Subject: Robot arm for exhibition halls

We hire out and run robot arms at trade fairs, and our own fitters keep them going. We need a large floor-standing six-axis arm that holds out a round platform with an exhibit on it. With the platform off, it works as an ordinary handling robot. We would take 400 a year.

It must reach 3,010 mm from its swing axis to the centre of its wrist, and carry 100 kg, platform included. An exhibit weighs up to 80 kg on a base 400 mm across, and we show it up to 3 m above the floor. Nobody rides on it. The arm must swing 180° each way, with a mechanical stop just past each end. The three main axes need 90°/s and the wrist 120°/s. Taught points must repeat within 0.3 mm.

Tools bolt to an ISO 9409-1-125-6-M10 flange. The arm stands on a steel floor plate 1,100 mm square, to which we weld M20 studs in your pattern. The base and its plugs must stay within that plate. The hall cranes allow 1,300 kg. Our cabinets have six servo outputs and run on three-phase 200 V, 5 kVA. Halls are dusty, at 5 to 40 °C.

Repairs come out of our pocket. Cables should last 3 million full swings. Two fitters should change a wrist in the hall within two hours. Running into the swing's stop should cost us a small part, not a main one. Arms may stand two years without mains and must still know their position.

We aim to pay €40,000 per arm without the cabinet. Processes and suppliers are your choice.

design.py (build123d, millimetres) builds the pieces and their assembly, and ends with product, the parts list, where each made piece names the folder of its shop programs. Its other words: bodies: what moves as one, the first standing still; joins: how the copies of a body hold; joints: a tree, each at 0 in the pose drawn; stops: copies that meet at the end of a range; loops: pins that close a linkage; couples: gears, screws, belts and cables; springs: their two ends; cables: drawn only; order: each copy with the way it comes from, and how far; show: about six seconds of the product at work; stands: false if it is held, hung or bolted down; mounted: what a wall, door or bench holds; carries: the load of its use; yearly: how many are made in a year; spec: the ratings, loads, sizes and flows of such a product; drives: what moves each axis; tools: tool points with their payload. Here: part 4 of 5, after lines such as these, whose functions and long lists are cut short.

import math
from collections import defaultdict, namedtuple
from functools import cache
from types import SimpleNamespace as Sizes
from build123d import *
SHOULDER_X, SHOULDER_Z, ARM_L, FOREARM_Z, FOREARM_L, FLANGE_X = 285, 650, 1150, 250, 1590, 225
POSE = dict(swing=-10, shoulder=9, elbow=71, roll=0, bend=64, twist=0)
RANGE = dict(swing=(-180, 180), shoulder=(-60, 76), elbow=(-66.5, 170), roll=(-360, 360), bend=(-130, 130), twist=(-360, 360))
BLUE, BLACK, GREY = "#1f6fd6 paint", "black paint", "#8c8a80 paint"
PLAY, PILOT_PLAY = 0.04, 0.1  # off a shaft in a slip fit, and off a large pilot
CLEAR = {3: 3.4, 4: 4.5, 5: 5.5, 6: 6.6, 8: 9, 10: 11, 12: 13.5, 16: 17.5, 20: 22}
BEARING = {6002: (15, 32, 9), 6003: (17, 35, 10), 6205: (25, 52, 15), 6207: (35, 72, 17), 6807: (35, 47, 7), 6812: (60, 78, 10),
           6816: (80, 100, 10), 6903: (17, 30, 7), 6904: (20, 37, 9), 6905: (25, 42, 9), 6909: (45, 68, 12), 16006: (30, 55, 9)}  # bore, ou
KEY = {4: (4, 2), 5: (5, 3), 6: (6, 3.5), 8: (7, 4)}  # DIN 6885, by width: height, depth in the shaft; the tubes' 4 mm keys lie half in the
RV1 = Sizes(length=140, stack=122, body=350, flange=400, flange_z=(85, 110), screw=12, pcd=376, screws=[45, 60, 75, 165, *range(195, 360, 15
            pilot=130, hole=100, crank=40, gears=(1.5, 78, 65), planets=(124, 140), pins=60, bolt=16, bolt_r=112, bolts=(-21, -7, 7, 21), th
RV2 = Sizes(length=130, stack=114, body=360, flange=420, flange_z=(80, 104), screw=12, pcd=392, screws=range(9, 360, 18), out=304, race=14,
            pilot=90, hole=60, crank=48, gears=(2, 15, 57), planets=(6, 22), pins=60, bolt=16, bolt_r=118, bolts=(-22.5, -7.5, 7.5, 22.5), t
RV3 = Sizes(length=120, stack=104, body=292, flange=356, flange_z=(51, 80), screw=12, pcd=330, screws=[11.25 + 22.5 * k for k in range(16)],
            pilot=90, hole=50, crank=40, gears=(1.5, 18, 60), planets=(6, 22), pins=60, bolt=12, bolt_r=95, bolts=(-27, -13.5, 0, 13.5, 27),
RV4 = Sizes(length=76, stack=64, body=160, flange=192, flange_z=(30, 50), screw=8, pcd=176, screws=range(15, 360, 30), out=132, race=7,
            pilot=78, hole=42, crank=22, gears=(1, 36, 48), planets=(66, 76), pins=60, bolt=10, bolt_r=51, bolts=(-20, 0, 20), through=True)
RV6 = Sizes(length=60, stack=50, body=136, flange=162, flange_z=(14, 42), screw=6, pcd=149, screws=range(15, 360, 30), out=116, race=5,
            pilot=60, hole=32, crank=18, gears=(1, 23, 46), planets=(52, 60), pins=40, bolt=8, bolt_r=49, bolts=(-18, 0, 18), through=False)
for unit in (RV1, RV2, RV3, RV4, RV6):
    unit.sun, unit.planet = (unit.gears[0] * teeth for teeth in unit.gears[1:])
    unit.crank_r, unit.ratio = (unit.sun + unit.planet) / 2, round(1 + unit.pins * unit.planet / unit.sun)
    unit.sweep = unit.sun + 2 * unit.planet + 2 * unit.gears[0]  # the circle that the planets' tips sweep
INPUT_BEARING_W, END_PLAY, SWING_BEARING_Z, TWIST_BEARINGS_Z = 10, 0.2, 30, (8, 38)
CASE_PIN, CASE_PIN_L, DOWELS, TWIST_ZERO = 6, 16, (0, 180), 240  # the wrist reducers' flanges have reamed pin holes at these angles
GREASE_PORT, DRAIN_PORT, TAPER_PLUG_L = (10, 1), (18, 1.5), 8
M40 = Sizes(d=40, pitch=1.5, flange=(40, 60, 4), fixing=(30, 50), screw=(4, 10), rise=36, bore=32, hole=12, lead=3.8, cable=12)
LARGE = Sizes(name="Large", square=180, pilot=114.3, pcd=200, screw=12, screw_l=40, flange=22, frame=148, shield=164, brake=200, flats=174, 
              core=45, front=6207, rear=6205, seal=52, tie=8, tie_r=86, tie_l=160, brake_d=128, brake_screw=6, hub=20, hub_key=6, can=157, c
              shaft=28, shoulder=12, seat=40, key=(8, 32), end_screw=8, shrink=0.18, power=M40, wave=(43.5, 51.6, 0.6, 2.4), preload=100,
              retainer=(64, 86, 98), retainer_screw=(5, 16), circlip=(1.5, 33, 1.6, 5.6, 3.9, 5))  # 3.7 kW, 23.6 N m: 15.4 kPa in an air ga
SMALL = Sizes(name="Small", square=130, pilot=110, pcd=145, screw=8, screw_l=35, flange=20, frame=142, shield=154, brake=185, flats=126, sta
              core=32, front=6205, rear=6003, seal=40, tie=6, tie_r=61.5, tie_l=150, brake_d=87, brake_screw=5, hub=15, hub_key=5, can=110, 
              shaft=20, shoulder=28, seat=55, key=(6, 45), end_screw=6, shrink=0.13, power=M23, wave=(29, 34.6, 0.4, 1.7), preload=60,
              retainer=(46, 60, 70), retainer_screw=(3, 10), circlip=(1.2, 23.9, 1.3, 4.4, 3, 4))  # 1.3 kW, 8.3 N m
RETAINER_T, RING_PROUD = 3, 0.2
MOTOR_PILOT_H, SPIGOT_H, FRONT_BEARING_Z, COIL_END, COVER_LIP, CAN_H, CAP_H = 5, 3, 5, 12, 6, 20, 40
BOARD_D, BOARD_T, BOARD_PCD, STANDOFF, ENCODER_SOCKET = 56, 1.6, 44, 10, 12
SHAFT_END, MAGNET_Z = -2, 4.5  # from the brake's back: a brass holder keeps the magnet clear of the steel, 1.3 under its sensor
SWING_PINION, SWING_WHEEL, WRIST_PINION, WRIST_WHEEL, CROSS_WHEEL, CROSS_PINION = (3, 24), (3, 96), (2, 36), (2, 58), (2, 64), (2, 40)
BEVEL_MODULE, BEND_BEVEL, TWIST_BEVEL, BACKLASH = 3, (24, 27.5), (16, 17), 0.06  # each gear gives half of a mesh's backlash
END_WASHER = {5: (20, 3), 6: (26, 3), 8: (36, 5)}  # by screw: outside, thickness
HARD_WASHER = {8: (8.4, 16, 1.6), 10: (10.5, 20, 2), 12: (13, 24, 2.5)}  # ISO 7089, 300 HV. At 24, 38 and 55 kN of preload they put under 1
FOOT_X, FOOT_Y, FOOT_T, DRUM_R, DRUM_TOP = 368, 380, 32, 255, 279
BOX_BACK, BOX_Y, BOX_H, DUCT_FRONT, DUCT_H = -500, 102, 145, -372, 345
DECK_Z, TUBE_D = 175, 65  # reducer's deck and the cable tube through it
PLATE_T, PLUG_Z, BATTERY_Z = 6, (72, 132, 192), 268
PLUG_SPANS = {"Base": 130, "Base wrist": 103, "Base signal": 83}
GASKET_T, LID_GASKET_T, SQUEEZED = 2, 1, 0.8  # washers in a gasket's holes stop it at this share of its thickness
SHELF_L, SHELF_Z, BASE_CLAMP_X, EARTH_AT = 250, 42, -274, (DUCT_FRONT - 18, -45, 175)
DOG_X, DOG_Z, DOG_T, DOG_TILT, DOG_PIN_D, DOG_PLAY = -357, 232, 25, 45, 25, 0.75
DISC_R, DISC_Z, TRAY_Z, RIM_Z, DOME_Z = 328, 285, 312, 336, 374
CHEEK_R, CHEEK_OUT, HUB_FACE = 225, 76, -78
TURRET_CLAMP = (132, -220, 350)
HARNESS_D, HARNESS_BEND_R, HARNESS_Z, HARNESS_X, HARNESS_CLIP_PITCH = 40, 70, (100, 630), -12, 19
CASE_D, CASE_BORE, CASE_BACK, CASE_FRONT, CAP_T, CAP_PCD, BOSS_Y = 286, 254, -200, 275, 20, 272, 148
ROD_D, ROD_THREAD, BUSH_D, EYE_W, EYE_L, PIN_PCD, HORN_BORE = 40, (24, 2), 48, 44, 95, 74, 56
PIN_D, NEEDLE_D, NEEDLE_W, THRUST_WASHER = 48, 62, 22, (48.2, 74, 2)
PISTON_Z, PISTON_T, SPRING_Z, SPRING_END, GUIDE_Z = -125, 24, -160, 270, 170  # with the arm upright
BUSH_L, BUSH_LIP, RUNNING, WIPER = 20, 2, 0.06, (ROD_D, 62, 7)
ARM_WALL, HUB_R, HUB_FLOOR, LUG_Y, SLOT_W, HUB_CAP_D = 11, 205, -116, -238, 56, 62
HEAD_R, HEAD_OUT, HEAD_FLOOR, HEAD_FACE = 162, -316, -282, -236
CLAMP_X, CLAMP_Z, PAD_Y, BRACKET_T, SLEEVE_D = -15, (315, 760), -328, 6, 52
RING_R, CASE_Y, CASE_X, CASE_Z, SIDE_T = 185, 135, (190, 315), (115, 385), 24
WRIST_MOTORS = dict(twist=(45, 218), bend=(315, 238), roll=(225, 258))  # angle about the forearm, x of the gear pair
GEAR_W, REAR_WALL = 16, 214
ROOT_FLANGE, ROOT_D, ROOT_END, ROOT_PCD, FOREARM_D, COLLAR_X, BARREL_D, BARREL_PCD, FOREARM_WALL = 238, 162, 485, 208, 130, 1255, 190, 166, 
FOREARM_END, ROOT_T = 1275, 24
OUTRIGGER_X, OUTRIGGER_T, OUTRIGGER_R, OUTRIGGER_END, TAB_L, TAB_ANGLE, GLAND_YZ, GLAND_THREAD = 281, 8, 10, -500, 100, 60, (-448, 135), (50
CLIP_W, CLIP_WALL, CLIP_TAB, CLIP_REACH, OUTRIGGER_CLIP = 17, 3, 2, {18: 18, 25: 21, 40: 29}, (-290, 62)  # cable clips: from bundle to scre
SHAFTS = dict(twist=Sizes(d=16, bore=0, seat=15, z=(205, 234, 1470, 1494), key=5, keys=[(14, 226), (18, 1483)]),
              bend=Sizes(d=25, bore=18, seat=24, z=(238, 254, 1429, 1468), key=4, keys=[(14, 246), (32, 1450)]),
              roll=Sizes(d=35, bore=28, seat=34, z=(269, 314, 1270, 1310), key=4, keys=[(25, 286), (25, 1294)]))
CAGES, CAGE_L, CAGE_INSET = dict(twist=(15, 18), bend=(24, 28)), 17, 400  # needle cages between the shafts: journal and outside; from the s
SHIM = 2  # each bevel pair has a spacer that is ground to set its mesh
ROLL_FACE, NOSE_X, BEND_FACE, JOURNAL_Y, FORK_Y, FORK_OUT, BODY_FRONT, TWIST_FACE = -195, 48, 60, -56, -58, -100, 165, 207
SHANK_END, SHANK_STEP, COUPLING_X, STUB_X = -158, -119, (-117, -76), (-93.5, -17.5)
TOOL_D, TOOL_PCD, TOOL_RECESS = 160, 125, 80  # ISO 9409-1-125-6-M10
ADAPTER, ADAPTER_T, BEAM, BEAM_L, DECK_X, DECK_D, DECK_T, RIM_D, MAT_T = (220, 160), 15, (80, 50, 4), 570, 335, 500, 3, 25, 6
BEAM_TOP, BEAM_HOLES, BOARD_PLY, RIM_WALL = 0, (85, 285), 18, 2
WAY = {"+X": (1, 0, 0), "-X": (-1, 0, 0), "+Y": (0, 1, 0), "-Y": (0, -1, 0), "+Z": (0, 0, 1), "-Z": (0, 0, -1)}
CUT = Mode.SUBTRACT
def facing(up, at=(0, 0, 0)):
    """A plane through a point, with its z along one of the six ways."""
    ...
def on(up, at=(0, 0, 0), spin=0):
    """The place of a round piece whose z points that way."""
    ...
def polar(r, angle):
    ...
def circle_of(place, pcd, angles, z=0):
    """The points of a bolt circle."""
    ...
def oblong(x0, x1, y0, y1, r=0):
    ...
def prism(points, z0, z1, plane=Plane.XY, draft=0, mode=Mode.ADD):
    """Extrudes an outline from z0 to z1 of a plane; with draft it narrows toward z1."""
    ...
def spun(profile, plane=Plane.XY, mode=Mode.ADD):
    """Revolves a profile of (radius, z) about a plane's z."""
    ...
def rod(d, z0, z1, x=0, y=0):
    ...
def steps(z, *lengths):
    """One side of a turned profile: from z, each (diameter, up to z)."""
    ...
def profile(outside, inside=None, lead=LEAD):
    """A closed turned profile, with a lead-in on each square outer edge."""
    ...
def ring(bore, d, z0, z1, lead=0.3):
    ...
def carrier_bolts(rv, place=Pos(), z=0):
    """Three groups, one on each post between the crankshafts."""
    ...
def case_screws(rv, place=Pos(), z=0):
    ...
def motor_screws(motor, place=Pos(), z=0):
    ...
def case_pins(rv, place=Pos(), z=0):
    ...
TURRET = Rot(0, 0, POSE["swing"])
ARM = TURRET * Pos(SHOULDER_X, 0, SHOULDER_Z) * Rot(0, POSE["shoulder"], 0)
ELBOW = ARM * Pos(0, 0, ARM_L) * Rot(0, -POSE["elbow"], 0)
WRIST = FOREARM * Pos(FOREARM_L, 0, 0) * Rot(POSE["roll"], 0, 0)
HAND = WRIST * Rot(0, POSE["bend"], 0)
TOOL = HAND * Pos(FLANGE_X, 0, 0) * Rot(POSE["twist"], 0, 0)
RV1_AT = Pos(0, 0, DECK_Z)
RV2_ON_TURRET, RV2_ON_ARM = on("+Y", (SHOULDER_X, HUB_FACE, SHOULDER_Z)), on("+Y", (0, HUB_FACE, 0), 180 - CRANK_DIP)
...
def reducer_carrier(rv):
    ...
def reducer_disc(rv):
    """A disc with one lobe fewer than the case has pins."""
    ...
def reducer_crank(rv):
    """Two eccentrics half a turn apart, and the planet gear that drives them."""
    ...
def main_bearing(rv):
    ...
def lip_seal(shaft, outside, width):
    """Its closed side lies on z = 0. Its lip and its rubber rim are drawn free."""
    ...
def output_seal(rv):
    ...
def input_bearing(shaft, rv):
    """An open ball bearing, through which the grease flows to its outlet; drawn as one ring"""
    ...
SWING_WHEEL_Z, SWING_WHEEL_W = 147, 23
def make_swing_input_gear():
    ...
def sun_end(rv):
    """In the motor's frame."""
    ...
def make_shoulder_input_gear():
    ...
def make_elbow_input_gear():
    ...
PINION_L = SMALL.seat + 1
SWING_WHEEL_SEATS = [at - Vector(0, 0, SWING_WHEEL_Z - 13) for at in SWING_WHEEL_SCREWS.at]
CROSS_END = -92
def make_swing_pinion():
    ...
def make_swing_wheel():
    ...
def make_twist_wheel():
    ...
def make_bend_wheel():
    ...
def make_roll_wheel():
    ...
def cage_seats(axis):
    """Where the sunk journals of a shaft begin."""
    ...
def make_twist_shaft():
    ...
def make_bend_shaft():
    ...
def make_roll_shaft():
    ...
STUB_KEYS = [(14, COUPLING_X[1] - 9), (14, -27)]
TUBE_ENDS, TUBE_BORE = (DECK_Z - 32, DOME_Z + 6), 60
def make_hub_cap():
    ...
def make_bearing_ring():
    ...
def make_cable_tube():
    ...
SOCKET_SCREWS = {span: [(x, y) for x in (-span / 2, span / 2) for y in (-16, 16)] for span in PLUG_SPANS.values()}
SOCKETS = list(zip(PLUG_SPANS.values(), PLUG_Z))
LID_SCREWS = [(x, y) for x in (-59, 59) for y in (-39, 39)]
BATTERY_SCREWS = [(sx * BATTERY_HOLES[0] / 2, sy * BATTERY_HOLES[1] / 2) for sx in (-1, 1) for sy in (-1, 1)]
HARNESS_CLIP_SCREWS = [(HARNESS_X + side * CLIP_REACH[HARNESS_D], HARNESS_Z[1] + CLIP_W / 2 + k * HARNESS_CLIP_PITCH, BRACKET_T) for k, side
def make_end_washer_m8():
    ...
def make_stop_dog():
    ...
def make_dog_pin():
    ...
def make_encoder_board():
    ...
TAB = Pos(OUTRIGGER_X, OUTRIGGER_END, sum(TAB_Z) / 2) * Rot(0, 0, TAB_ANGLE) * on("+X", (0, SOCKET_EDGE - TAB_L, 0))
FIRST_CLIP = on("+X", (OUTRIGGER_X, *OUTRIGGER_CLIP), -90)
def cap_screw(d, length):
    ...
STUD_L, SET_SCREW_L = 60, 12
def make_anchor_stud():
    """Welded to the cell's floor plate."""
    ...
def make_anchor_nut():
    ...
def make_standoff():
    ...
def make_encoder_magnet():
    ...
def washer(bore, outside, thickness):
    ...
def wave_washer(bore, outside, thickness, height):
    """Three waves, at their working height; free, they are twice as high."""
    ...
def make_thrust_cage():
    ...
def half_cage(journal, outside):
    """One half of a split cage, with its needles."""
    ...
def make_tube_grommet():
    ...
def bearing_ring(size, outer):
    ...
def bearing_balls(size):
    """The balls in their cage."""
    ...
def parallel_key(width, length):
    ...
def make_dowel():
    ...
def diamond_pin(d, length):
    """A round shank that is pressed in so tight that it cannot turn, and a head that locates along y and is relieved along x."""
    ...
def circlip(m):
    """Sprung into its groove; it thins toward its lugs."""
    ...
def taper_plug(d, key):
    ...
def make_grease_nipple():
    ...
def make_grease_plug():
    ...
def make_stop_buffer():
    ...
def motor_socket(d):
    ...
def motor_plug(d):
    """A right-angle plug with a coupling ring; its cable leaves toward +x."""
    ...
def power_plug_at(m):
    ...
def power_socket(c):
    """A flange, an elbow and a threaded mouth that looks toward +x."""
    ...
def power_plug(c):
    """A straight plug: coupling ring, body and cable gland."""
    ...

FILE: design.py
def make_sleeve_clamp():
    with BuildPart() as p:
        prism(oblong(-52, 52, -20, 20, 4), 0, CLAMP_FOOT)
        spun(profile(steps(-28, (SLEEVE_D + 14, -16), (SLEEVE_D + 9, 16), (SLEEVE_D + 14, 28)), steps(-28, (SLEEVE_D + 1, 28)), 1), facing("+Y", (0, 0, CLAMP_RISE)))
        add([rod(CLEAR[6], 0, CLAMP_FOOT, x) for x in CLAMP_SCREWS], mode=CUT)
    return p.part


def clip_loop(d):
    """The middle of a clip's loop, from its screw."""
    return Vector(-CLIP_REACH[d], 0, d / 2 + CLIP_WALL)


def cable_clip(d):
    """Its band and its rubber lining are drawn as one"""
    with BuildPart() as p:
        prism(oblong(-CLIP_REACH[d] + 2, 7.5, -7.5, 7.5, 3), 0, CLIP_TAB)
        spun(ring(d, d + 2 * CLIP_WALL, -CLIP_W / 2, CLIP_W / 2, 0.8), facing("+Y", clip_loop(d)))
        add(rod(CLEAR[6], 0, CLIP_TAB), mode=CUT)
    return p.part


# ---------------------------------------------------------------- Putting it together

PLACES, BODIES, JOINS, STANDARD = defaultdict(list), defaultdict(list), [], {}
JOINTS, COUPLES = [], []
FLIP = Rot(180, 0, 0)
PAINTED = {(6, 20), (8, 40), (8, 55), (10, 45), (12, 45), (12, 50), (12, 60), (16, 45), (16, 50), (16, 60)}  # screws that are sprayed over with their links
SEALED = {6003, 6205, 6207, 6812}  # bearings with two rubbing seals; the others run in a grease room
ROOMY = {6807, 6904, 16006}  # with more clearance, since their rings are thin or their seats are themselves pressed


def spot(frame, point=(0, 0, 0)):
    return [round(v, 4) for v in (frame * Pos(*point)).position]


def aim(frame, way):
    return [round(v, 8) for v in ((frame * Pos(*WAY.get(way, way))).position - frame.position).normalized()]


class Bench:
    """Places copies in one frame and on one body, and notes the steps in which they go in."""

    def __init__(self, frame, body, order=None):
        self.frame, self.body, self.order = frame, body, [] if order is None else order

    def at(self, place=Pos(), body=None):
        return Bench(self.frame * place, body or self.body, self.order)

    def aside(self, place=Pos(), body=None):
        return Bench(self.frame * place, body or self.body)

    def copy(self, piece, place=Pos(), body=None):
        PLACES[piece].append(self.frame * place)
        BODIES[body or self.body].append(f"{piece}-{len(PLACES[piece])}")
        return BODIES[body or self.body][-1]

    def step(self, names, way="+Z", travel=300):
        self.order.append({"put": list(names), **({"from": aim(self.frame, way), "travel": travel} if self.order else {})})
        return names

    def put(self, piece, place=Pos(), way="+Z", travel=300, body=None, **joins):
        name = self.step([self.copy(piece, place, body)], way, travel)[0]
        JOINS.extend([name, other, how] for how, other in joins.items())
        return name

    def take(self, name, bench, way="+Z", travel=300):
        self.order.append({"group": name, "steps": bench.order})
        self.step(["@" + name], way, travel)

    def washers(self, d, points):
        """Hardened washers, brought in from outside the circle. Gives the places of their screws."""
        piece = standard(f"Hard washer M{d}", f"ISO7089 M{d}", finish=BLUE)
        for at in points:
            self.path(self.copy(piece, Pos(at)), Vector(0, 0, 20), Vector(at.X, at.Y).normalized() * 250)
        return [at + Vector(0, 0, HARD_WASHER[d][2]) for at in points]

    def drop_washers(self, name, d, points, finish):
        """Hardened washers that go in along their screws. Gives the places of these."""
        self.step([self.copy(standard(f"{name} washer M{d}", f"ISO7089 M{d}", finish=finish), Pos(at)) for at in points])
        return [at + Vector(0, 0, HARD_WASHER[d][2]) for at in points]

    def dowels(self, pcd, z, housing):
        """A round dowel, and across the circle a diamond dowel that is relieved toward it."""
        for piece, at in zip(("Dowel", "Diamond dowel"), circle_of(Pos(), pcd, DOWELS, z - 12)):
            self.put(piece, Pos(at), press=housing)

    def case_pin(self, z, way, housing):
        """Its pilot centres a wrist reducer's case, and one diamond pin clocks it."""
        self.put("Case pin", on(way, case_pins(RV4, z=z)[0]) * Pos(0, 0, -CASE_PIN_L / 2), way, press=housing)

    def screws(self, d, length, points, up="+Z", sideways=False, travel=0):
        """Screws of one pattern, class 12.9, set with a locking and sealing compound. Those between other parts come from outside the circle, one by one."""
        piece = standard(f"Screw M{d}x{length}", f"ISO4762 M{d}x{length}", finish=BLUE if (d, length) in PAINTED else "blackened steel")
        names, middle = [self.copy(piece, on(up, at)) for at in points], sum(map(Vector, points), Vector()) / len(points)
        if not sideways:
            return self.step(names, up, travel or length + 20)
        for name, at in zip(names, points):
            self.path(name, Vector(WAY[up]) * (length + 2), (Vector(at) - middle).normalized() * 250)

    def path(self, name, *moves):
        self.order.append({"put": [name], "path": [[round(v * move.length, 6) for v in aim(self.frame, tuple(move))] for move in moves]})

    def end_screw(self, d, at, up):
        """A screw and a thick washer that draw a hub against its shoulder."""
        self.put(f"End washer M{d}", on(up, at), up, 30)
        self.screws(d, 2 * d, [Vector(at) + Vector(WAY[up]) * END_WASHER[d][1]], up)

    def spacer(self, bore, length, z, way, travel=300):
        piece = standard(f"Spacer {bore}x{length:g}", f"ground bearing spacer {bore} x {bore + 5} x {length:g}", material="steel", finish="steel")
        return self.put(piece, Pos(0, 0, z), way, travel)

    def key(self, shaft_d, width, length, z, along=0):
        piece = standard(f"Key {width}x{length}", f"parallel key DIN6885 A {width} x {KEY[width][0]} x {length}, steel C45", material="steel C45", finish="bright steel")
        name = self.copy(piece, on("+X", (shaft_d / 2 - KEY[width][1], 0, z), 90))
        return self.path(name, Vector(6, 0, 0), Vector(0, 0, along)) if along else self.step([name], "+X", 6)

    def bearing(self, size, z, inner_body, outer_body, way="+Z", travel=300, shaft=None, housing=None):
        """shaft, housing: the copies on which a ring is pressed. The balls are listed with a ring that sits fast."""
        bought = "deep groove ball bearing {}{} ({} x {} x {})".format(size, "-2RS" * (size in SEALED) + " C3" * (size in ROOMY), *BEARING[size])
        parts = [self.copy(standard(f"Bearing {size} {side}", bought, material="bearing steel 100Cr6", finish="steel"), Pos(0, 0, z), body)
                 for side, body in (("inner", inner_body), ("outer", outer_body), ("balls", outer_body if housing else inner_body))]
        JOINS.extend([name, seat, "press"] for name, seat in zip(parts, (shaft, housing)) if seat)
        return self.step(parts, way, travel)[:2]

    def seal(self, sizes, place, way, housing, travel=300):
        piece = standard("Seal {}x{}".format(*sizes), "rotary shaft seal {} x {} x {}, type A, nbr".format(*sizes), material="rubber NBR", finish="black rubber")
        return self.put(piece, place, way, travel, press=housing)

    def grease(self, points, up):
        """The inlet of one grease room, and its outlet or air bleed."""
        for piece, at in zip(("Grease nipple", "Grease plug"), points):
            self.put(piece, on(up, at), up, 20)

    def hinge(self, name, parent, moves, way="+Z", **limits):
        limits = {"range": [limit - POSE[name] for limit in RANGE[name]]} if name in RANGE else limits
        JOINTS.append({"name": name, "type": "hinge", "on": parent, "moves": moves, "at": spot(self.frame), "axis": aim(self.frame, way), **limits})

    def spins(self, body, parent, drive, ratio, between, way="+Z", **more):
        self.hinge(body, parent, body, way)
        COUPLES.append({"follows": body, "drive": drive, "ratio": ratio, "between": list(between), **more})


def standard(piece, bought, **more):
    STANDARD[piece] = {"bought": bought, **more}
    return piece


def press(*pairs):
    JOINS.extend([a, b, "press"] for a, b in pairs)


def meshed(wheel_at, wheel, pinion_at, pinion):
    """How far a pinion is turned about its own z to stand in mesh."""
    a, b = (wheel_at.inverse() * pinion_at).position, (pinion_at.inverse() * wheel_at).position
    same_way = Vector(aim(wheel_at, "+Z")).dot(Vector(aim(pinion_at, "+Z")))
    return Rot(0, 0, (math.degrees(math.atan2(b.Y, b.X)) - (180 - same_way * math.degrees(math.atan2(a.Y, a.X)) * wheel[1]) / pinion[1]) % (360 / pinion[1]))


MOTORS = {}


def build_motor(link, axis, m, place, turn=Pos()):
    """One servo motor, built on the bench. Gives the benches of its housing and of its rotor."""
    b, size = link.aside(place), m.name
    r = b.at(turn, f"{axis} rotor")
    flange = b.put(f"{size} motor flange")
    front, _ = b.bearing(m.front, FRONT_BEARING_Z, r.body, b.body, housing=flange)
    b.put(f"{size} bearing retainer", Pos(0, 0, m.flange))
    b.screws(*m.retainer_screw, retainer_screws(m, m.flange + RETAINER_T))
    shaft = r.put(f"{size} motor shaft", press=front)
    r.put(f"{size} circlip", Pos(0, 0, FRONT_BEARING_Z - m.circlip[0]), "-Z", snap=shaft)
    b.seal((BEARING[m.front][0], m.seal, 7), Pos(0, 0, 7 - MOTOR_PILOT_H) * FLIP, "-Z", flange)
    frame = b.put(f"{size} motor frame")
    stator, _, magnets = b.step([b.copy(f"{size} stator"), b.copy(f"{size} windings"), r.copy(f"{size} rotor")])
    JOINS.extend([[stator, frame, "press"], [magnets, shaft, "glue"]])
    b.bearing(m.rear, rear_bearing_z(m), r.body, b.body, shaft=shaft)
    b.put(f"{size} wave washer", Pos(0, 0, rear_bearing_z(m) + BEARING[m.rear][2]))
    b.put(f"{size} motor shield")
    r.key(m.hub, m.hub_key, 14, hub_key_z(m))
    b.step([b.copy(f"{size} brake"), r.copy(f"{size} brake disc")])
    b.screws(m.brake_screw, m.brake - m.shield + 9, brake_screws(m, m.brake))
    socket = b.at(power_socket_at(m))  # the phase and brake leads are crimped into it, and then it is screwed down
    socket.put(f"{size} power socket", travel=60)
    socket.screws(*m.power.screw, power_screws(m.power, m.power.flange[2]), travel=80)
    holder = r.put("Magnet holder", Pos(0, 0, m.brake + SHAFT_END), glue=shaft)
    r.put("Encoder magnet", Pos(0, 0, m.brake + MAGNET_Z), glue=holder)
    b.step([b.copy("Standoff", Pos(at)) for at in standoffs(m.brake)])
    b.put("Encoder board", Pos(0, 0, m.brake + STANDOFF + BOARD_T) * FLIP)
    b.screws(3, 6, standoffs(m.brake + STANDOFF + BOARD_T))
    cover = b.aside()  # it gets its socket first, whose slack lead is plugged to the board as it goes on
    cover.put(f"{size} motor cover")
    cover.put("Encoder socket", encoder_socket_at(m))
    b.take(f"{axis} motor cover", cover)
    b.screws(m.tie, m.tie_l, tie_screws(m, m.shield + COVER_LIP))
    r.key(m.shaft, *m.key, -m.shoulder - m.seat / 2)
    MOTORS[axis] = Sizes(size=m, frame=b.frame, body=b.body, parts=[stator, magnets])
    return b, r


def mount_motor(link, axis, bench):
    m, here = MOTORS[axis].size, Bench(bench.frame, link.body, link.order)
    here.take(f"{axis} motor", bench)
    here.screws(m.screw, m.screw_l, here.drop_washers("Motor", m.screw, motor_screws(m, z=m.flange), "blackened steel"), travel=300)
    here.at(power_plug_at(m)).put(f"{m.name} power plug", travel=40)
    here.put("Encoder plug", encoder_socket_at(m), travel=40)


def reducer(name, rv, case, carrier):
    """The copies of one reducer, but for its input gear; the first is a crankshaft."""
    # Crankshafts and discs turn in the carrier, and each main bearing has a ring on either side; each is listed on one body
    (z0, z1), e = disc_zone(rv), throw(rv)
    return [*[carrier.copy(f"{name} crankshaft", Pos(*polar(rv.crank_r, a))) for a in (0, 120, 240)], carrier.copy(f"{name} carrier"),
            carrier.copy(f"{name} cycloid disc", Pos(e, 0, z0)), carrier.copy(f"{name} cycloid disc", Pos(-e, 0, (z0 + z1) / 2 + 0.2)), case.copy(f"{name} reducer case"),
            *[case.copy(f"{name} main bearing", Pos(0, 0, z)) for z in (z0 - 1.5 * rv.race, z1)], case.copy(f"{name} output seal", Pos(0, 0, 4))]


def main_drive(link, axis, place, rv):
    """Motor 2 or 3, on its reducer's input gear; the gear's screw goes in through the carrier."""
    bench, rotor_bench = build_motor(link, axis, LARGE, place)
    mount_motor(link, axis, bench)
    link.at(place, rotor_bench.body).screws(8, rv.length - 20, [(0, 0, sun_end(rv))], "-Z", travel=300)


def hub_cap(at):
    """It carries the outlet, so that fresh grease passes right through the reducer."""
    b = arm.at(on("-Y", at))
    b.put("Hub cap", press="Lower arm-1")
    b.put("Grease plug", travel=20)


def sleeve_clamp(b):
    b.put("Sleeve clamp", travel=600)
    b.screws(6, 12, [(x, 0, CLAMP_FOOT) for x in CLAMP_SCREWS], travel=600)


ORDER = []
base, turret, arm, elbow = (Bench(frame, body, ORDER) for frame, body in ((Pos(), "base"), (TURRET, "turret"), (ARM, "lower arm"), (ELBOW, "forearm")))
wrist, hand, tool = (Bench(frame, body, ORDER) for frame, body in ((WRIST, "wrist base"), (HAND, "wrist body"), (TOOL, "flange")))
for axis_name, parent_link, link, axis_way in (("swing", base, turret, "+Z"), ("shoulder", turret, arm, "+Y"), ("elbow", arm, elbow, "-Y"),
                                               ("roll", elbow, wrist, "+X"), ("bend", wrist, hand, "+Y"), ("twist", hand, tool, "+X")):
    link.hinge(axis_name, parent_link.body, link.body, axis_way)


def build_swing():
    """Fixed faces and keyways of all grease rooms are closed with liquid gasket."""
    base.put("Base")
    tube = base.aside()
    tube.put("Cable tube", press="Base-1")
    tube.put("Tube grommet", on("-Z", (0, 0, TUBE_ENDS[0])), "-Z", glue="Cable tube-1")
    base.take("cable tube", tube)
    for piece, z in (("Anchor stud", STUD_L), ("Anchor washer", FOOT_T - 1), ("Anchor nut", FOOT_T + 2)):
        base.step([base.copy(piece, Pos(x, y, z)) for x, y, _ in ANCHORS])
    base.at(DRAIN_AT).put("Drain plug", travel=30)
    pivot = base.at(on("+X", (DOG_X, 0, DOG_Z)), "stop dog")
    pivot.put("Stop dog", way="+Y")
    base.put("Dog pin", on("-X", DOG_PIVOT), "-X", press="Base-1")
    pivot.hinge("stop dog", "base", pivot.body, range=[-DOG_TILT, DOG_TILT], holds_by="load")  # the lug tips it either way, and its keel rights it
    centre = turret.at(RV1_AT, "swing gear")
    parts = reducer("Swing", RV1, turret.at(RV1_AT), base.at(RV1_AT))
    base.step([*parts, base.copy("Swing input bearing", RV1_AT * Pos(0, 0, SWING_BEARING_Z)), centre.copy("Swing input gear")])
    base.screws(RV1.bolt, 130, carrier_bolts(RV1, RV1_AT, RV1.stack - RV1.bolt - 1))
    centre.put("Swing wheel", Pos(0, 0, SWING_WHEEL_Z))
    centre.at(Pos(0, 0, SWING_WHEEL_Z)).screws(8, 25, SWING_WHEEL_SEATS)
    centre.spins("swing gear", "turret", "swing", -RV1.ratio, ["Swing input gear-1", parts[0]], unit=True)
    b = turret.aside()
    b.put("Turret")
    for at in BRACKET_PINS:
        b.at(on("-Y", at)).put("Bracket pin", Pos(0, 0, BRACKET_T - BRACKET_PIN_L), press="Turret-1")
    b.seal((TUBE_D, 85, 8), Pos(0, 0, 370) * FLIP, "-Z", "Turret-1")
    turret.bearing(6816, 352, "swing gear", "turret", shaft="Swing input gear-1")
    turret.take("turret", b)
    base.put("Tube grommet", Pos(0, 0, TUBE_ENDS[1]), glue="Cable tube-1")
    turret.screws(RV1.screw, 50, case_screws(RV1, z=TRAY_Z - 1))
    turret.grease(SWING_GREASE, "+Z")
    sleeve_clamp(turret.at(Pos(TURRET_CLAMP)))
    turret.path(turret.copy("Harness bracket", HARNESS_BRACKET_AT), Vector(0, -10, 0), Vector(-125, 0, 0), Vector(0, 0, 600))
    turret.screws(8, 20, [(x, y - BRACKET_T, z) for x, y, z in HARNESS_BRACKET_SCREWS], "-Y")
    b, r = build_motor(turret, "swing", LARGE, MOTOR1_AT, meshed(RV1_AT, SWING_WHEEL, MOTOR1_AT, SWING_PINION))
    end = -LARGE.shoulder - LARGE.seat - 1
    r.put("Swing pinion", Pos(0, 0, end), "-Z")
    r.end_screw(8, (0, 0, end), "-Z")
    r.spins(r.body, "turret", "swing gear", -SWING_WHEEL[1] / SWING_PINION[1], ["Swing pinion-1", "Swing wheel-1"])
    mount_motor(turret, "swing", b)


def build_shoulder():
    parts = reducer("Shoulder", RV2, turret.at(RV2_ON_TURRET), arm.at(RV2_ON_ARM))
    turret.step([*parts, turret.copy("Shoulder input gear", MOTOR2_AT, "shoulder rotor")], "-Y", 600)
    turret.at(MOTOR2_AT).spins("shoulder rotor", "turret", "shoulder", RV2.ratio, ["Shoulder input gear-1", parts[0]], unit=True)
    turret.screws(RV2.screw, 45, case_screws(RV2, RV2_ON_TURRET, RV2.flange_z[0]), "-Y")
    for place in BUFFERS:
        turret.at(place).put("Stop buffer", travel=40)
    arm.put("Lower arm", way="-Y", travel=600)
    arm.screws(RV2.bolt, 60, carrier_bolts(RV2, RV2_ON_ARM, HUB_FLOOR - HUB_FACE + 2), "-Y")
    main_drive(turret, "shoulder", MOTOR2_AT, RV2)
    hub_cap((0, HUB_FLOOR - 10, 0))
    turret.grease(SHOULDER_GREASE, "+Y")


def build_elbow():
    b = elbow.aside()
    b.put("Elbow housing")
    parts = reducer("Elbow", RV3, b.at(RV3_ON_ELBOW), arm.at(RV3_ON_ARM))
    b.step([*parts, b.copy("Elbow input gear", MOTOR3_AT, "elbow rotor")], "-Y")
    b.at(MOTOR3_AT).spins("elbow rotor", "forearm", "elbow", RV3.ratio, ["Elbow input gear-1", parts[0]], unit=True)
    b.screws(RV3.screw, 45, case_screws(RV3, RV3_ON_ELBOW, RV3.flange_z[0]), "-Y")
    elbow.take("elbow housing", b, "+Y", 600)
    arm.screws(RV3.bolt, 60, carrier_bolts(RV3, RV3_ON_ARM, HEAD_FLOOR - HEAD_FACE + 2), "-Y")
    main_drive(elbow, "elbow", MOTOR3_AT, RV3)
    hub_cap((0, HEAD_FLOOR - 8, ARM_L))
    elbow.grease(ELBOW_GREASE, "+Y")


def build_forearm():
    """Three shafts, one inside the other, each with its wheel and its motor. They are held at the rear, and slide in the wrist's hubs as the forearm warms."""
    case = elbow.aside()
    case.put("Gear case")
    line = case.at(UP_TO_FOREARM * on("+X"))
    line.bearing(6002, REAR_WALL - 9, "twist shaft", "forearm", housing="Gear case-1")
    for axis in ("twist", "bend", "roll"):
        s, z, b = SHAFTS[axis], WRIST_MOTORS[axis][1], line.aside(body=f"{axis} shaft")
        shaft = b.put(f"{axis.title()} shaft")
        if axis == "bend":
            b.bearing(6905, WRIST_MOTORS["roll"][1], b.body, "roll shaft", "-Z", shaft=shaft)
            b.spacer(s.d, 4, z + GEAR_W, "-Z")
        b.key(s.seat, s.key, *s.keys[0])
        wheel = b.put(f"{axis.title()} wheel", Pos(0, 0, z), "-Z", press=shaft)
        if axis == "twist":
            b.spacer(s.seat, 4, REAR_WALL, "-Z")
            z += GEAR_W
            b.step([b.copy("Thrust race", Pos(0, 0, z)), b.copy("Thrust cage", Pos(0, 0, z + 1)), b.copy("Thrust race", Pos(0, 0, z + 3), "bend shaft")], travel=1400)
        if axis == "roll":
            _, front = b.bearing(6909, CASE_X[1] - 25, b.body, "forearm", travel=1100, shaft=wheel)
        for way, turn in (("+Y", 0), ("-Y", 180)) if axis in CAGES else ():  # packed with grease, which holds the halves until the next tube is on
            b.step([b.copy(f"{axis.title()} shaft cage", Pos(0, 0, seat) * Rot(0, 0, turn)) for seat in cage_seats(axis)], way, 30)
        line.take(f"{axis} shaft", b, travel=1400)
    carrier = line.put("Bearing ring", Pos(0, 0, CASE_X[1]), travel=1400, glue=front)
    JOINS.append([carrier, "Gear case-1", "glue"])
    line.seal((45, 62, 8), Pos(0, 0, CASE_X[1] - 2) * FLIP, "+Z", carrier, 1400)
    line.dowels(ROOT_PCD, CASE_X[1], "Gear case-1")
    case.put("Forearm", UP_TO_FOREARM, "+X", 1400)
    line.screws(12, 50, line.washers(12, circle_of(Pos(), ROOT_PCD, ROOT_SCREWS, CASE_X[1] + ROOT_T)), sideways=True)
    for axis in ("roll", "bend", "twist"):
        line.at(body=f"{axis} shaft").key(SHAFTS[axis].seat, SHAFTS[axis].key, *SHAFTS[axis].keys[1])
    end = -SMALL.shoulder - PINION_L
    for axis, piece, seat in (("twist", "End pinion", Pos(0, 0, -SMALL.shoulder) * FLIP), ("bend", "Middle pinion", Pos(0, 0, end)), ("roll", "End pinion", Pos(0, 0, end))):
        turn = meshed(line.frame, WRIST_WHEEL, ELBOW * WRIST_MOTOR_AT[axis], WRIST_PINION)
        b, r = build_motor(case, axis, SMALL, WRIST_MOTOR_AT[axis], turn)
        pinion = r.put(piece, seat, "-Z")
        r.end_screw(6, (0, 0, end), "-Z")
        r.spins(r.body, "forearm", f"{axis} shaft", WRIST_WHEEL[1] / WRIST_PINION[1], [pinion, f"{axis.title()} wheel-1"])
        mount_motor(case, axis, b)
    case.grease(GEAR_CASE_GREASE, "+Z")
    apart = CASE_DOWELS[0] - CASE_DOWELS[1]  # the diamond dowel is relieved along this line
    for piece, at in zip(("Diamond dowel", "Dowel"), CASE_DOWELS):
        case.put(piece, on("-Y", at + Vector(0, 12), math.degrees(math.atan2(apart.Z, apart.X))), "-Y", press="Gear case-1")
    elbow.take("forearm", case, "+Y", 500)
    elbow.screws(16, 45, CASE_BOLT_SEATS, "-Y")
    elbow.screws(16, 50, FOOT_BOLT_SEATS, "+Y", travel=300)


def cross_unit(link, name, place, housing):
    """A bevel shaft in two bearings, whose bond in its sleeve cures once that is pressed home; the end screw clamps their inner rings through a spacer."""
    b = link.aside(place, name)
    shaft = b.put("Cross shaft")
    b.spacer(20, SHIM, -31, "-Z")
    _, first = b.bearing(6904, -40, name, link.body, "-Z", shaft=shaft)
    b.spacer(20, 19, -59, "-Z")
    sleeve = b.put("Bearing sleeve", way="-Z", body=link.body, press=housing, glue=first)
    JOINS.append([b.bearing(6904, -68, name, link.body, "-Z", shaft=shaft)[1], sleeve, "glue"])
    link.take(name, b, "-Y")
    return sleeve, shaft


def build_barrel(barrel):
    b = barrel.aside()
    b.put("Roll housing")
    b.seal((45, 62, 8), Pos(0, 0, BARREL_BACK - 2) * FLIP, "+Z", "Roll housing-1")
    b.dowels(BARREL_PCD, BARREL_BACK, "Roll housing-1")
    b.case_pin(RV4.flange_z[1], "-Z", "Roll housing-1")
    barrel.take("roll housing", b, "-Z", 400)
    barrel.screws(10, 45, barrel.washers(10, circle_of(Pos(), BARREL_PCD, BARREL_SCREWS, BARREL_BACK + FOREARM_END - COLLAR_X)), sideways=True)
    for piece, (up, at) in zip(("Grease nipple", "Grease plug"), ROLL_GREASE.items()):
        barrel.put(piece, on(up, at), up, 20)


def build_input_bevels(link):
    """The bend pinion with its bearings, and the twist bevel on its stub inside it: one cartridge, bonded into the wrist base. Gives the twist bevel."""
    pinion, stub = link.aside(on("+X"), "bend shaft"), link.aside(on("+X"), "twist shaft")
    shaft = stub.put("Twist stub")
    stub.bearing(6903, COUPLING_X[1], stub.body, pinion.body, "-Z", shaft=shaft)
    stub.key(15, 5, *STUB_KEYS[0])
    stub.put("Twist coupling", way="-Z", press=shaft)
    _, front = stub.bearing(6002, -46, stub.body, pinion.body, shaft=shaft)
    stub.spacer(15, SHIM, -35 - SHIM, "+Z")
    stub.key(15, 5, *STUB_KEYS[1])
    bevel = stub.put("Twist bevel gear", press=shaft)
    stub.end_screw(5, (0, 0, -TWIST_BEVEL[1]), "+Z")  # it clamps gear, spacer and inner ring against the stub's collar
    shank = pinion.put("Bend bevel pinion", glue=front)
    JOINS.extend([[pinion.bearing(6807, z, pinion.body, link.body, "-Z", shaft=shank)[1], "Wrist base-1", "glue"] for z in (-57, -64)])
    pinion.take("twist stub", stub)
    link.take("input bevels", pinion, "+X")
    return bevel

def build_wrist_unit(wrist, barrel, line):
    """The whole wrist, built and shimmed on the bench."""
    hand, tool = Bench(HAND, "wrist body", wrist.order), Bench(TOOL, "flange", wrist.order)
    wrist.put("Wrist base")
    parts = reducer("Wrist", RV4, barrel, wrist.at(RV4_AT))
    wrist.step([*parts, wrist.copy("Roll input bearing", RV4_AT * Pos(0, 0, 52)), barrel.copy("Roll input gear", body="roll shaft")], "-X")
    wrist.screws(RV4.bolt, 70, carrier_bolts(RV4, RV4_AT, RV4.stack - RV4.bolt - 1), "-X")
    wrist.at(RV4_AT).bearing(6909, 80, "roll shaft", "forearm", shaft="Roll input gear-1")
    line.spins("roll shaft", "forearm", "roll", RV4.ratio, ["Roll input gear-1", parts[0]], unit=True)

    # Bevel gears in the nose, then the fork over it
    half, first = 180 / TWIST_BEVEL[0], build_input_bevels(wrist)
    wrist.step([wrist.copy("Outlet plug", on("-Z", at)) for at in WRIST_OUTLETS], "-Z", 20)
    wrist.put("Nose cap", on("-X", (NOSE_X, 0, 0)), "+X", press="Wrist base-1")
    hand.put("Wrist body", way="+X")
    rear_at = on("+Y", spin=half)
    sleeve, rear = cross_unit(wrist, "rear cross shaft", rear_at, "Wrist base-1")
    wrist.at(on("+Y")).bearing(6812, -68, "wrist base", "wrist body", "-Z", shaft=sleeve, housing="Wrist body-1")
    turn = meshed(WRIST * rear_at, CROSS_WHEEL, HAND * on("+Y", (CROSS_X, 0, 0)), CROSS_PINION)
    front_at = on("+Y", (CROSS_X, 0, 0)) * turn
    _, front = cross_unit(hand, "front cross shaft", front_at, "Wrist body-1")
    for b, piece, shaft in ((wrist.at(rear_at, "rear cross shaft"), "Cross wheel", rear), (hand.at(front_at, "front cross shaft"), "Cross pinion", front)):
        b.spacer(20, 4, -72, "-Z")
        b.key(20, 6, 14, CROSS_END + 10, along=-100)
        b.put(piece, Pos(0, 0, CROSS_END), "-Z", press=shaft)
        b.end_screw(6, (0, 0, CROSS_END), "-Z")
    hand.put("Wrist cover", way="-Y")
    hand.screws(6, 20, [(x, y - 8, z) for x, y, z in COVER_SCREWS], "-Y")
    hand.grease(WRIST_GREASE, "-Y")
    hand.grease([TWIST_GREASE], "+Z")

    # Reducer 5 with its bevel gear, from the left
    b, case = wrist.aside(RV5_AT), hand.at(RV5_AT)
    shaft = b.at(Rot(0, 0, 180 / BEND_BEVEL[0]), "bend input")
    parts = reducer("Wrist", RV4, case, b)
    b.step([*parts, b.copy("Bend input bearing", Pos(0, 0, 2.2)), shaft.copy("Bend input gear")])
    shaft.spacer(20, SHIM, -10, "-Z")
    shaft.key(20, 6, 14, -21)
    shaft.put("Bend bevel gear", Pos(0, 0, -BEND_FACE) * FLIP, "-Z", press="Bend input gear-1")
    shaft.end_screw(6, (0, 0, BEND_BEVEL[1] - BEND_FACE), "-Z")
    case.case_pin(RV4.flange_z[0], "+Z", "Wrist body-1")
    wrist.take("bend reducer", b, "+Y")
    wrist.screws(RV4.bolt, 70, carrier_bolts(RV4, RV5_AT, RV4.stack - RV4.bolt - 1), "+Y")
    case.bearing(6904, 78, shaft.body, case.body, shaft="Bend input gear-1")
    case.put("Bend cap")
    case.screws(RV4.screw, 55, case.drop_washers("Hard", RV4.screw, case_screws(RV4, z=CAP_SEAT), BLUE))
    case.grease(BEND_GREASE, "+Z")
    # The carrier stands with the wrist base and the case turns with the fork, so the bevel gears make one turn fewer than the reducer's ratio
    b.spins("bend input", "wrist body", "bend", -RV4.ratio, ["Bend input gear-1", parts[0]], unit=True)
    line.spins("bend shaft", "forearm", "bend input", (RV4.ratio - 1) / RV4.ratio, ["Bend bevel pinion-1", "Bend bevel gear-1"])

    # Reducer 6 with its bevel gear, from the front
    b, flange = hand.aside(RV6_AT), tool.at(Pos(-FLANGE_X, 0, 0) * RV6_AT)
    shaft = b.at(Rot(0, 0, half) * turn.inverse(), "twist input")
    parts = reducer("Twist", RV6, b, flange)
    b.step([*parts, *[flange.copy("Twist input bearing", Pos(0, 0, z)) for z in TWIST_BEARINGS_Z], shaft.copy("Twist input gear")])
    shaft.key(15, 5, 14, 76.5)
    bevel = shaft.aside(Pos(0, 0, TWIST_FACE - CROSS_X))  # the gear gets its bearing on the press, before it meets the reducer
    last = bevel.put("Twist bevel gear", press="Twist input gear-1")
    bevel.bearing(16006, -36, shaft.body, b.body, "-Z", shaft=last, housing="Wrist body-1")
    shaft.take("last bevel gear", bevel)
    shaft.end_screw(5, (0, 0, TWIST_FACE - CROSS_X - TWIST_BEVEL[1]), "+Z")
    hand.take("twist reducer", b, "+X")
    hand.screws(RV6.screw, 40, case_screws(RV6, RV6_AT, RV6.flange_z[0]), "+X")
    plate = flange.aside()  # its dowel is pressed in first, so that the reducer's bearings take none of that force
    plate.put("Tool flange")
    plate.put("Dowel", on("-Z", (TOOL_PCD / 2, 0, TOOL_FACE + TOOL_DOWEL_DEPTH)), "-Z", press="Tool flange-1")
    flange.take("tool flange", plate, "-Z")
    flange.screws(RV6.bolt, 20, carrier_bolts(RV6, z=-9), "-Z")
    flange.put("Outlet plug", on("-Z", TOOL_OUTLET), "-Z", 20)
    hand.spins("twist input", "wrist body", "twist", RV6.ratio, ["Twist input gear-1", parts[0]], "+X", unit=True)
    hand.at(front_at).spins("front cross shaft", "wrist body", "twist input", 1, [front, last])
    wrist.at(rear_at).spins("rear cross shaft", "wrist body", "front cross shaft", -CROSS_PINION[1] / CROSS_WHEEL[1], ["Cross wheel-1", "Cross pinion-1"])
    line.spins("twist shaft", "forearm", "rear cross shaft", -1, [first, rear])
    # The wrist is a differential: rolling adds one turn to the bend and twist shafts, and bending one to the twist shaft.
    # The controller adds these turns; each couple holds with the axes before it at rest


def build_wrist():
    """The wrist goes on and comes off as one unit, by the roll reducer's twelve screws. The bend key enters first, then the roll key, then the twist key;
    each shaft is turned by its motor until its key finds the way."""
    barrel, unit = elbow.at(Pos(FOREARM_L, 0, FOREARM_Z) * RV4_AT), wrist.aside()
    build_barrel(barrel)
    build_wrist_unit(unit, barrel, elbow.at(UP_TO_FOREARM * on("+X")))
    wrist.take("wrist", unit, "+X", 400)
    barrel.screws(RV4.screw, 35, case_screws(RV4, z=RV4.flange_z[0]), "-Z", sideways=True)


def build_balancer():
    """Closed in a press on the bench, jacked to length, then pinned between the horns and to the lower arm."""
    b = Bench(BALANCER, "balancer case")
    slide = b.at(Pos(0, 0, DRAWN_OUT), "balancer rod")
    b.put("Balancer cap", CAP_AT)
    for up, z in (("+Z", FRONT_BUSH_Z), ("-Z", GUIDE_Z)):
        b.put("Bronze bush", on(up, (0, 0, z)), up, press="Balancer cap-1")
    b.seal(WIPER, Pos(0, 0, NOSE_Z - WIPER[2]), "+Z", "Balancer cap-1")  # its lip looks outward and wipes the rod
    slide.put("Balancer rod", way="-Z", travel=600)
    for which in ("inner", "outer"):
        b.put(f"{which.title()} spring", Pos(0, 0, SPRING_Z + DRAWN_OUT + SPRING_INSET[which]), "-Z", 500)
    slide.put("Piston", way="-Z")
    slide.put("Piston nut", on("-Z", (0, 0, PISTON_Z - PISTON_T)), "-Z")
    b.put("Balancer case", way="-Z", travel=600)
    b.screws(8, 40, circle_of(Pos(), CAP_PCD, CAP_SCREWS, CASE_FRONT + CAP_T))
    slide.put("Rod eye", Pos(0, 0, EYE_Z))
    slide.put("Set screw", on("+X", (ROD_THREAD[0] / 2 - 2 + SET_SCREW_L, 0, EYE_Z + EYE_LOCK[2])), "+X", 40)
    b.step([b.copy("Set screw", on("-Z", at)) for at in JACKING_HOLES], "-Z", 40)
    b.put("Core plug", Pos(0, 0, CASE_BACK - 7), "-Z", press="Balancer case-1")
    for up in ("-Y", "+Y"):
        b.put("Needle bearing", on(up, Vector(WAY[up]) * (BOSS_Y - NEEDLE_W)), up, press="Balancer case-1")
        b.put("Thrust washer", on(up, Vector(WAY[up]) * BOSS_Y), up)  # grease holds it until the pin is in
        slide.put("Needle bearing", on(up, (0, 0, EYE_Z)), up, press="Rod eye-1")
    Bench(BALANCER, b.body, ORDER).take("balancer", b, "-Z", 900)
    for link, piece, up, at in [*[(turret, "Trunnion pin", *face) for face in HORN_FACES.items()], (arm, "Crank pin", "-Y", (CRANK_X, LUG_Y, CRANK_Z))]:
        link.put(piece, on(up, at), up)
        link.at(on(up, at)).screws(8, 20, PIN_SCREWS)
        link.grease([at], up)
    Bench(BALANCER * CAP_AT, b.body, ORDER).grease([ROD_GREASE], "+Y")
    b.hinge("balancer pivot", "turret", b.body, "+Y")
    JOINTS.append({"name": "balancer stroke", "type": "slide", "on": b.body, "moves": slide.body, "at": spot(BALANCER), "axis": aim(BALANCER, "+Z"), "range": [-5, 125]})


PLATE_AT, EARTH_LUG, BASE_CLAMP = on("-X", (BOX_BACK, 0, 0)), on("-X", EARTH_AT, -90), on("+Z", (BASE_CLAMP_X, 0, SHELF_Z + PLATE_T), -90)
GLAND_AT = on("+X", (OUTRIGGER_X - OUTRIGGER_T, *GLAND_YZ))
HARNESS_CLIPS = [HARNESS_BRACKET_AT * on("+Z", at, spin) for at, spin in zip(HARNESS_CLIP_SCREWS, (0, 180))]


def gasket(b, piece, thickness, d, holes):
    """A gasket as cut, and the washers on which its screws tighten."""
    b.put(piece)
    b.step([b.copy(standard(f"Stop washer M{d}", f"ISO7089 M{d}"), Pos(x, y)) for x, y in holes])
    return b.at(Pos(0, 0, SQUEEZED * thickness))


def build_fittings():
    earth = base.at(EARTH_LUG)
    earth.put("Earth lug")
    earth.put("Earth washer", Pos(0, 0, 1.7))
    earth.screws(6, 10, [(0, 0, 3.3)], travel=300)
    gasket(base.at(PLATE_AT * Pos(0, 0, -SQUEEZED * GASKET_T)), "Connector gasket", GASKET_T, 6, [(y, -z) for _, y, z in PLATE_SCREWS])
    b = base.aside(PLATE_AT)
    b.put("Connector plate")
    inside = b.at(PLATE_AT.inverse())
    inside.put("Cable shelf", Pos(0, 0, SHELF_Z), "+X", weld="Connector plate-1")
    sleeve_clamp(inside.at(BASE_CLAMP))
    sockets = [(name, Pos(0, -z, PLATE_T)) for name, z in zip(PLUG_SPANS, PLUG_Z)]
    b.step([b.copy(f"{name} socket", place) for name, place in sockets])
    b.screws(4, 10, [(x, y - z, PLATE_T + 5) for span, z in SOCKETS for x, y in SOCKET_SCREWS[span]])
    base.take("connector plate", b, "-X")
    base.screws(6, 16, [(x - PLATE_T, y, z) for x, y, z in PLATE_SCREWS], "-X")
    seat = gasket(base.at(PLATE_AT * Pos(0, -BATTERY_Z, PLATE_T)), "Lid gasket", LID_GASKET_T, 4, LID_SCREWS)
    b = seat.aside()
    b.put("Battery lid")
    inside = b.at(FLIP)
    inside.step([inside.copy("Standoff", Pos(x, y)) for x, y in BATTERY_SCREWS])
    inside.put("Battery board", Pos(0, 0, STANDOFF))
    inside.screws(3, 6, [(x, y, STANDOFF + BOARD_T) for x, y in BATTERY_SCREWS])
    seat.take("battery lid", b)
    seat.screws(4, 12, [(x, y, PLATE_T) for x, y in LID_SCREWS])
    base.step([base.copy(f"{name} plug", PLATE_AT * place) for name, place in sockets], "-X")
    for piece, z, screws in zip(("Lower bracket", "Upper bracket"), CLAMP_Z, BRACKET_SCREWS):
        arm.put(piece, on("-Y", (0, PAD_Y, z)), "-Y")
        arm.screws(8, 20, [(x, y - BRACKET_T, z) for x, y, z in screws], "-Y")
        sleeve_clamp(arm.at(on("-Y", (CLAMP_X, PAD_Y - BRACKET_T, z))))
    elbow.put("Outrigger", way="-Y")
    elbow.screws(8, 16, [(x, y - OUTRIGGER_T, z) for x, y, z in OUTRIGGER_SCREWS], "-Y")
    elbow.put("Sleeve gland", GLAND_AT, "-X")
    elbow.put("Gland nut", GLAND_AT * Pos(0, 0, OUTRIGGER_T), "+X")
    elbow.at(TAB).put("User socket", travel=60)
    elbow.at(TAB).put("Socket nut", Pos(0, 0, -OUTRIGGER_T) * FLIP, "-Z")
    for link, d, places in ((elbow, 40, [FIRST_CLIP]), (elbow, 25, CASE_CLIPS), (turret, HARNESS_D, [*HARNESS_CLIPS, DOME_CLIP]), (turret, 18, [NECK_CLIP])):
        for place in places:
            link.at(place).put(f"Cable clip {d}", travel=60)
            link.at(place).screws(6, 10, [(0, 0, CLIP_TAB)], travel=80)


def build_platform():
    """A MIG-welded frame with a plywood deck and a non-slip mat."""
    face, b = tool.at(on("+X")), tool.aside()
    b.put("Adapter plate", on("+X"))
    b.put("Platform beam", Pos(ADAPTER_T, 0, BEAM_TOP - BEAM[1] / 2), "+X", weld="Adapter plate-1")
    deck = b.at(Pos(DECK_X, 0, BEAM_TOP))
    deck.put("Platform deck", weld="Platform beam-1")
    deck.put("Platform rim", Pos(0, 0, DECK_T + RIM_D / 2), weld="Platform deck-1")
    deck.put("Platform board", Pos(0, 0, DECK_T), glue="Platform deck-1")
    deck.put("Platform mat", Pos(0, 0, DECK_T + BOARD_PLY), glue="Platform board-1")
    face.take("platform", b)
    face.screws(10, 30, circle_of(Pos(), TOOL_PCD, TOOL_SCREWS, ADAPTER_T), sideways=True)


for build in (build_swing, build_shoulder, build_elbow, build_forearm, build_wrist, build_fittings, build_balancer, build_platform):
    build()


def copies(name, piece):
    return [place * piece for place in PLACES[name]]


if __name__ == "__main__":
    assembly = Compound(children=[
        *copies("Base", make_base()),  # Base
        *copies("Cable tube", make_cable_tube()),  # Cable tube
        *copies("Tube grommet", make_tube_grommet()),  # Tube grommet
        *copies("Anchor stud", make_anchor_stud()),  # Anchor stud
        *copies("Anchor washer", washer(21, 37, 3)),  # Anchor washer
        *copies("Anchor nut", make_anchor_nut()),  # Anchor nut
        *copies("Drain plug", taper_plug(DRAIN_PORT[0], 8)),  # Drain plug
        *copies("Stop dog", make_stop_dog()),  # Stop dog
        *copies("Dog pin", make_dog_pin()),  # Dog pin
        *copies("Swing crankshaft", reducer_crank(RV1)),  # Swing crankshaft
        *copies("Swing carrier", reducer_carrier(RV1)),  # Swing carrier
        *copies("Swing cycloid disc", reducer_disc(RV1)),  # Swing cycloid disc
        *copies("Swing reducer case", reducer_case(RV1)),  # Swing reducer case
        *copies("Swing main bearing", main_bearing(RV1)),  # Swing main bearing
        *copies("Swing output seal", output_seal(RV1)),  # Swing output seal
        *copies("Swing input bearing", input_bearing(80, RV1)),  # Swing input bearing
        *copies("Swing input gear", make_swing_input_gear()),  # Swing input gear
        *copies("Screw M16x130", cap_screw(16, 130)),  # Screw M16x130
        *copies("Swing wheel", make_swing_wheel()),  # Swing wheel
        *copies("Screw M8x25", cap_screw(8, 25)),  # Screw M8x25
        *copies("Turret", make_turret()),  # Turret
        *copies("Seal 65x85", lip_seal(65, 85, 8)),  # Seal 65x85
        *copies("Bearing 6816 inner", bearing_ring(6816, outer=False)),  # Bearing 6816 inner
        *copies("Bearing 6816 outer", bearing_ring(6816, outer=True)),  # Bearing 6816 outer
        *copies("Bearing 6816 balls", bearing_balls(6816)),  # Bearing 6816 balls
        *copies("Screw M12x50", cap_screw(12, 50)),  # Screw M12x50
        *copies("Grease nipple", make_grease_nipple()),  # Grease nipple
        *copies("Grease plug", make_grease_plug()),  # Grease plug
        *copies("Sleeve clamp", make_sleeve_clamp()),  # Sleeve clamp
        *copies("Screw M6x12", cap_screw(6, 12)),  # Screw M6x12
        *copies("Large motor flange", make_large_motor_flange()),  # Large motor flange
        *copies("Seal 35x52", lip_seal(35, 52, 7)),  # Seal 35x52
        *copies("Bearing 6207 inner", bearing_ring(6207, outer=False)),  # Bearing 6207 inner
        *copies("Bearing 6207 outer", bearing_ring(6207, outer=True)),  # Bearing 6207 outer
        *copies("Bearing 6207 balls", bearing_balls(6207)),  # Bearing 6207 balls
        *copies("Large motor shaft", make_large_motor_shaft()),  # Large motor shaft
        *copies("Large bearing retainer", make_large_bearing_retainer()),  # Large bearing retainer
        *copies("Screw M5x16", cap_screw(5, 16)),  # Screw M5x16
        *copies("Large circlip", circlip(LARGE)),  # Large circlip
        *copies("Motor washer M12", washer(*HARD_WASHER[12])),  # Motor washer M12
        *copies("Large motor frame", make_large_motor_frame()),  # Large motor frame
        *copies("Large stator", stator_stack(LARGE)),  # Large stator
        *copies("Large windings", windings(LARGE)),  # Large windings
        *copies("Large rotor", rotor(LARGE)),  # Large rotor
        *copies("Bearing 6205 inner", bearing_ring(6205, outer=False)),  # Bearing 6205 inner
        *copies("Bearing 6205 outer", bearing_ring(6205, outer=True)),  # Bearing 6205 outer
        *copies("Bearing 6205 balls", bearing_balls(6205)),  # Bearing 6205 balls
        *copies("Large wave washer", wave_washer(*LARGE.wave)),  # Large wave washer
        *copies("Large motor shield", make_large_motor_shield()),  # Large motor shield
        *copies("Key 6x14", parallel_key(6, 14)),  # Key 6x14
        *copies("Large brake", brake_body(LARGE)),  # Large brake
        *copies("Large brake disc", brake_disc(LARGE)),  # Large brake disc
        *copies("Screw M6x45", cap_screw(6, 45)),  # Screw M6x45
        *copies("Magnet holder", make_magnet_holder()),  # Magnet holder
        *copies("Encoder magnet", make_encoder_magnet()),  # Encoder magnet
        *copies("Standoff", make_standoff()),  # Standoff
        *copies("Encoder board", make_encoder_board()),  # Encoder board
        *copies("Screw M3x6", cap_screw(3, 6)),  # Screw M3x6
        *copies("Large motor cover", make_large_motor_cover()),  # Large motor cover
        *copies("Screw M8x160", cap_screw(8, 160)),  # Screw M8x160
        *copies("Large power socket", power_socket(M40)),  # Large power socket
        *copies("Encoder socket", motor_socket(ENCODER_SOCKET)),  # Encoder socket
        *copies("Key 8x32", parallel_key(8, 32)),  # Key 8x32
        *copies("Swing pinion", make_swing_pinion()),  # Swing pinion
        *copies("End washer M8", make_end_washer_m8()),  # End washer M8
        *copies("Screw M8x16", cap_screw(8, 16)),  # Screw M8x16
        *copies("Screw M12x40", cap_screw(12, 40)),  # Screw M12x40
        *copies("Large power plug", power_plug(M40)),  # Large power plug
        *copies("Encoder plug", motor_plug(ENCODER_SOCKET)),  # Encoder plug
        *copies("Shoulder crankshaft", reducer_crank(RV2)),  # Shoulder crankshaft
        *copies("Shoulder carrier", reducer_carrier(RV2)),  # Shoulder carrier
        *copies("Shoulder cycloid disc", reducer_disc(RV2)),  # Shoulder cycloid disc
        *copies("Shoulder reducer case", reducer_case(RV2)),  # Shoulder reducer case
        *copies("Shoulder main bearing", main_bearing(RV2)),  # Shoulder main bearing
        *copies("Shoulder output seal", output_seal(RV2)),  # Shoulder output seal
        *copies("Shoulder input gear", make_shoulder_input_gear()),  # Shoulder input gear
        *copies("Screw M12x45", cap_screw(12, 45)),  # Screw M12x45
        *copies("Stop buffer", make_stop_buffer()),  # Stop buffer
        *copies("Lower arm", make_lower_arm()),  # Lower arm
        *copies("Screw M16x60", cap_screw(16, 60)),  # Screw M16x60
        *copies("Screw M8x110", cap_screw(8, 110)),  # Screw M8x110
        *copies("Hub cap", make_hub_cap()),  # Hub cap
        *copies("Elbow housing", make_elbow_housing()),  # Elbow housing
        *copies("Elbow crankshaft", reducer_crank(RV3)),  # Elbow crankshaft
        *copies("Elbow carrier", reducer_carrier(RV3)),  # Elbow carrier
        *copies("Elbow cycloid disc", reducer_disc(RV3)),  # Elbow cycloid disc
        *copies("Elbow reducer case", reducer_case(RV3)),  # Elbow reducer case
        *copies("Elbow main bearing", main_bearing(RV3)),  # Elbow main bearing
        *copies("Elbow output seal", output_seal(RV3)),  # Elbow output seal
        *copies("Elbow input gear", make_elbow_input_gear()),  # Elbow input gear
        *copies("Screw M12x60", cap_screw(12, 60)),  # Screw M12x60
        *copies("Screw M8x100", cap_screw(8, 100)),  # Screw M8x100
        *copies("Gear case", make_gear_case()),  # Gear case
        *copies("Bearing 6002 inner", bearing_ring(6002, outer=False)),  # Bearing 6002 inner
        *copies("Bearing 6002 outer", bearing_ring(6002, outer=True)),  # Bearing 6002 outer
        *copies("Bearing 6002 balls", bearing_balls(6002)),  # Bearing 6002 balls
        *copies("Twist shaft", make_twist_shaft()),  # Twist shaft
        *copies("Key 5x14", parallel_key(5, 14)),  # Key 5x14
        *copies("Key 5x18", parallel_key(5, 18)),  # Key 5x18
        *copies("Twist wheel", make_twist_wheel()),  # Twist wheel
        *copies("Spacer 15x4", washer(15 + PILOT_PLAY, 20, 4)),  # Spacer 15x4
        *copies("Thrust race", washer(16 + PILOT_PLAY, 29, 1)),  # Thrust race
        *copies("Thrust cage", make_thrust_cage()),  # Thrust cage
        *copies("Twist shaft cage", half_cage(*CAGES["twist"])),  # Twist shaft cage
        *copies("Bend shaft", make_bend_shaft()),  # Bend shaft
        *copies("Bend shaft cage", half_cage(*CAGES["bend"])),  # Bend shaft cage
        *copies("Key 4x14", parallel_key(4, 14)),  # Key 4x14
        *copies("Key 4x32", parallel_key(4, 32)),  # Key 4x32
        *copies("Spacer 25x4", washer(25 + PILOT_PLAY, 30, 4)),  # Spacer 25x4
        *copies("Bend wheel", make_bend_wheel()),  # Bend wheel
        *copies("Roll shaft", make_roll_shaft()),  # Roll shaft
        *copies("Key 4x25", parallel_key(4, 25)),  # Key 4x25
        *copies("Roll wheel", make_roll_wheel()),  # Roll wheel
        *copies("Bearing 6905 inner", bearing_ring(6905, outer=False)),  # Bearing 6905 inner
        *copies("Bearing 6905 outer", bearing_ring(6905, outer=True)),  # Bearing 6905 outer
        *copies("Bearing 6905 balls", bearing_balls(6905)),  # Bearing 6905 balls
        *copies("Bearing 6909 inner", bearing_ring(6909, outer=False)),  # Bearing 6909 inner
        *copies("Bearing 6909 outer", bearing_ring(6909, outer=True)),  # Bearing 6909 outer
        *copies("Bearing 6909 balls", bearing_balls(6909)),  # Bearing 6909 balls
        *copies("Bearing ring", make_bearing_ring()),  # Bearing ring
        *copies("Seal 45x62", lip_seal(45, 62, 8)),  # Seal 45x62
        *copies("Dowel", make_dowel()),  # Dowel
        *copies("Diamond dowel", diamond_pin(10, 24)),  # Diamond dowel
        *copies("Forearm", make_forearm()),  # Forearm
        *copies("Hard washer M12", washer(*HARD_WASHER[12])),  # Hard washer M12
        *copies("Small motor flange", make_small_motor_flange()),  # Small motor flange
        *copies("Seal 25x40", lip_seal(25, 40, 7)),  # Seal 25x40
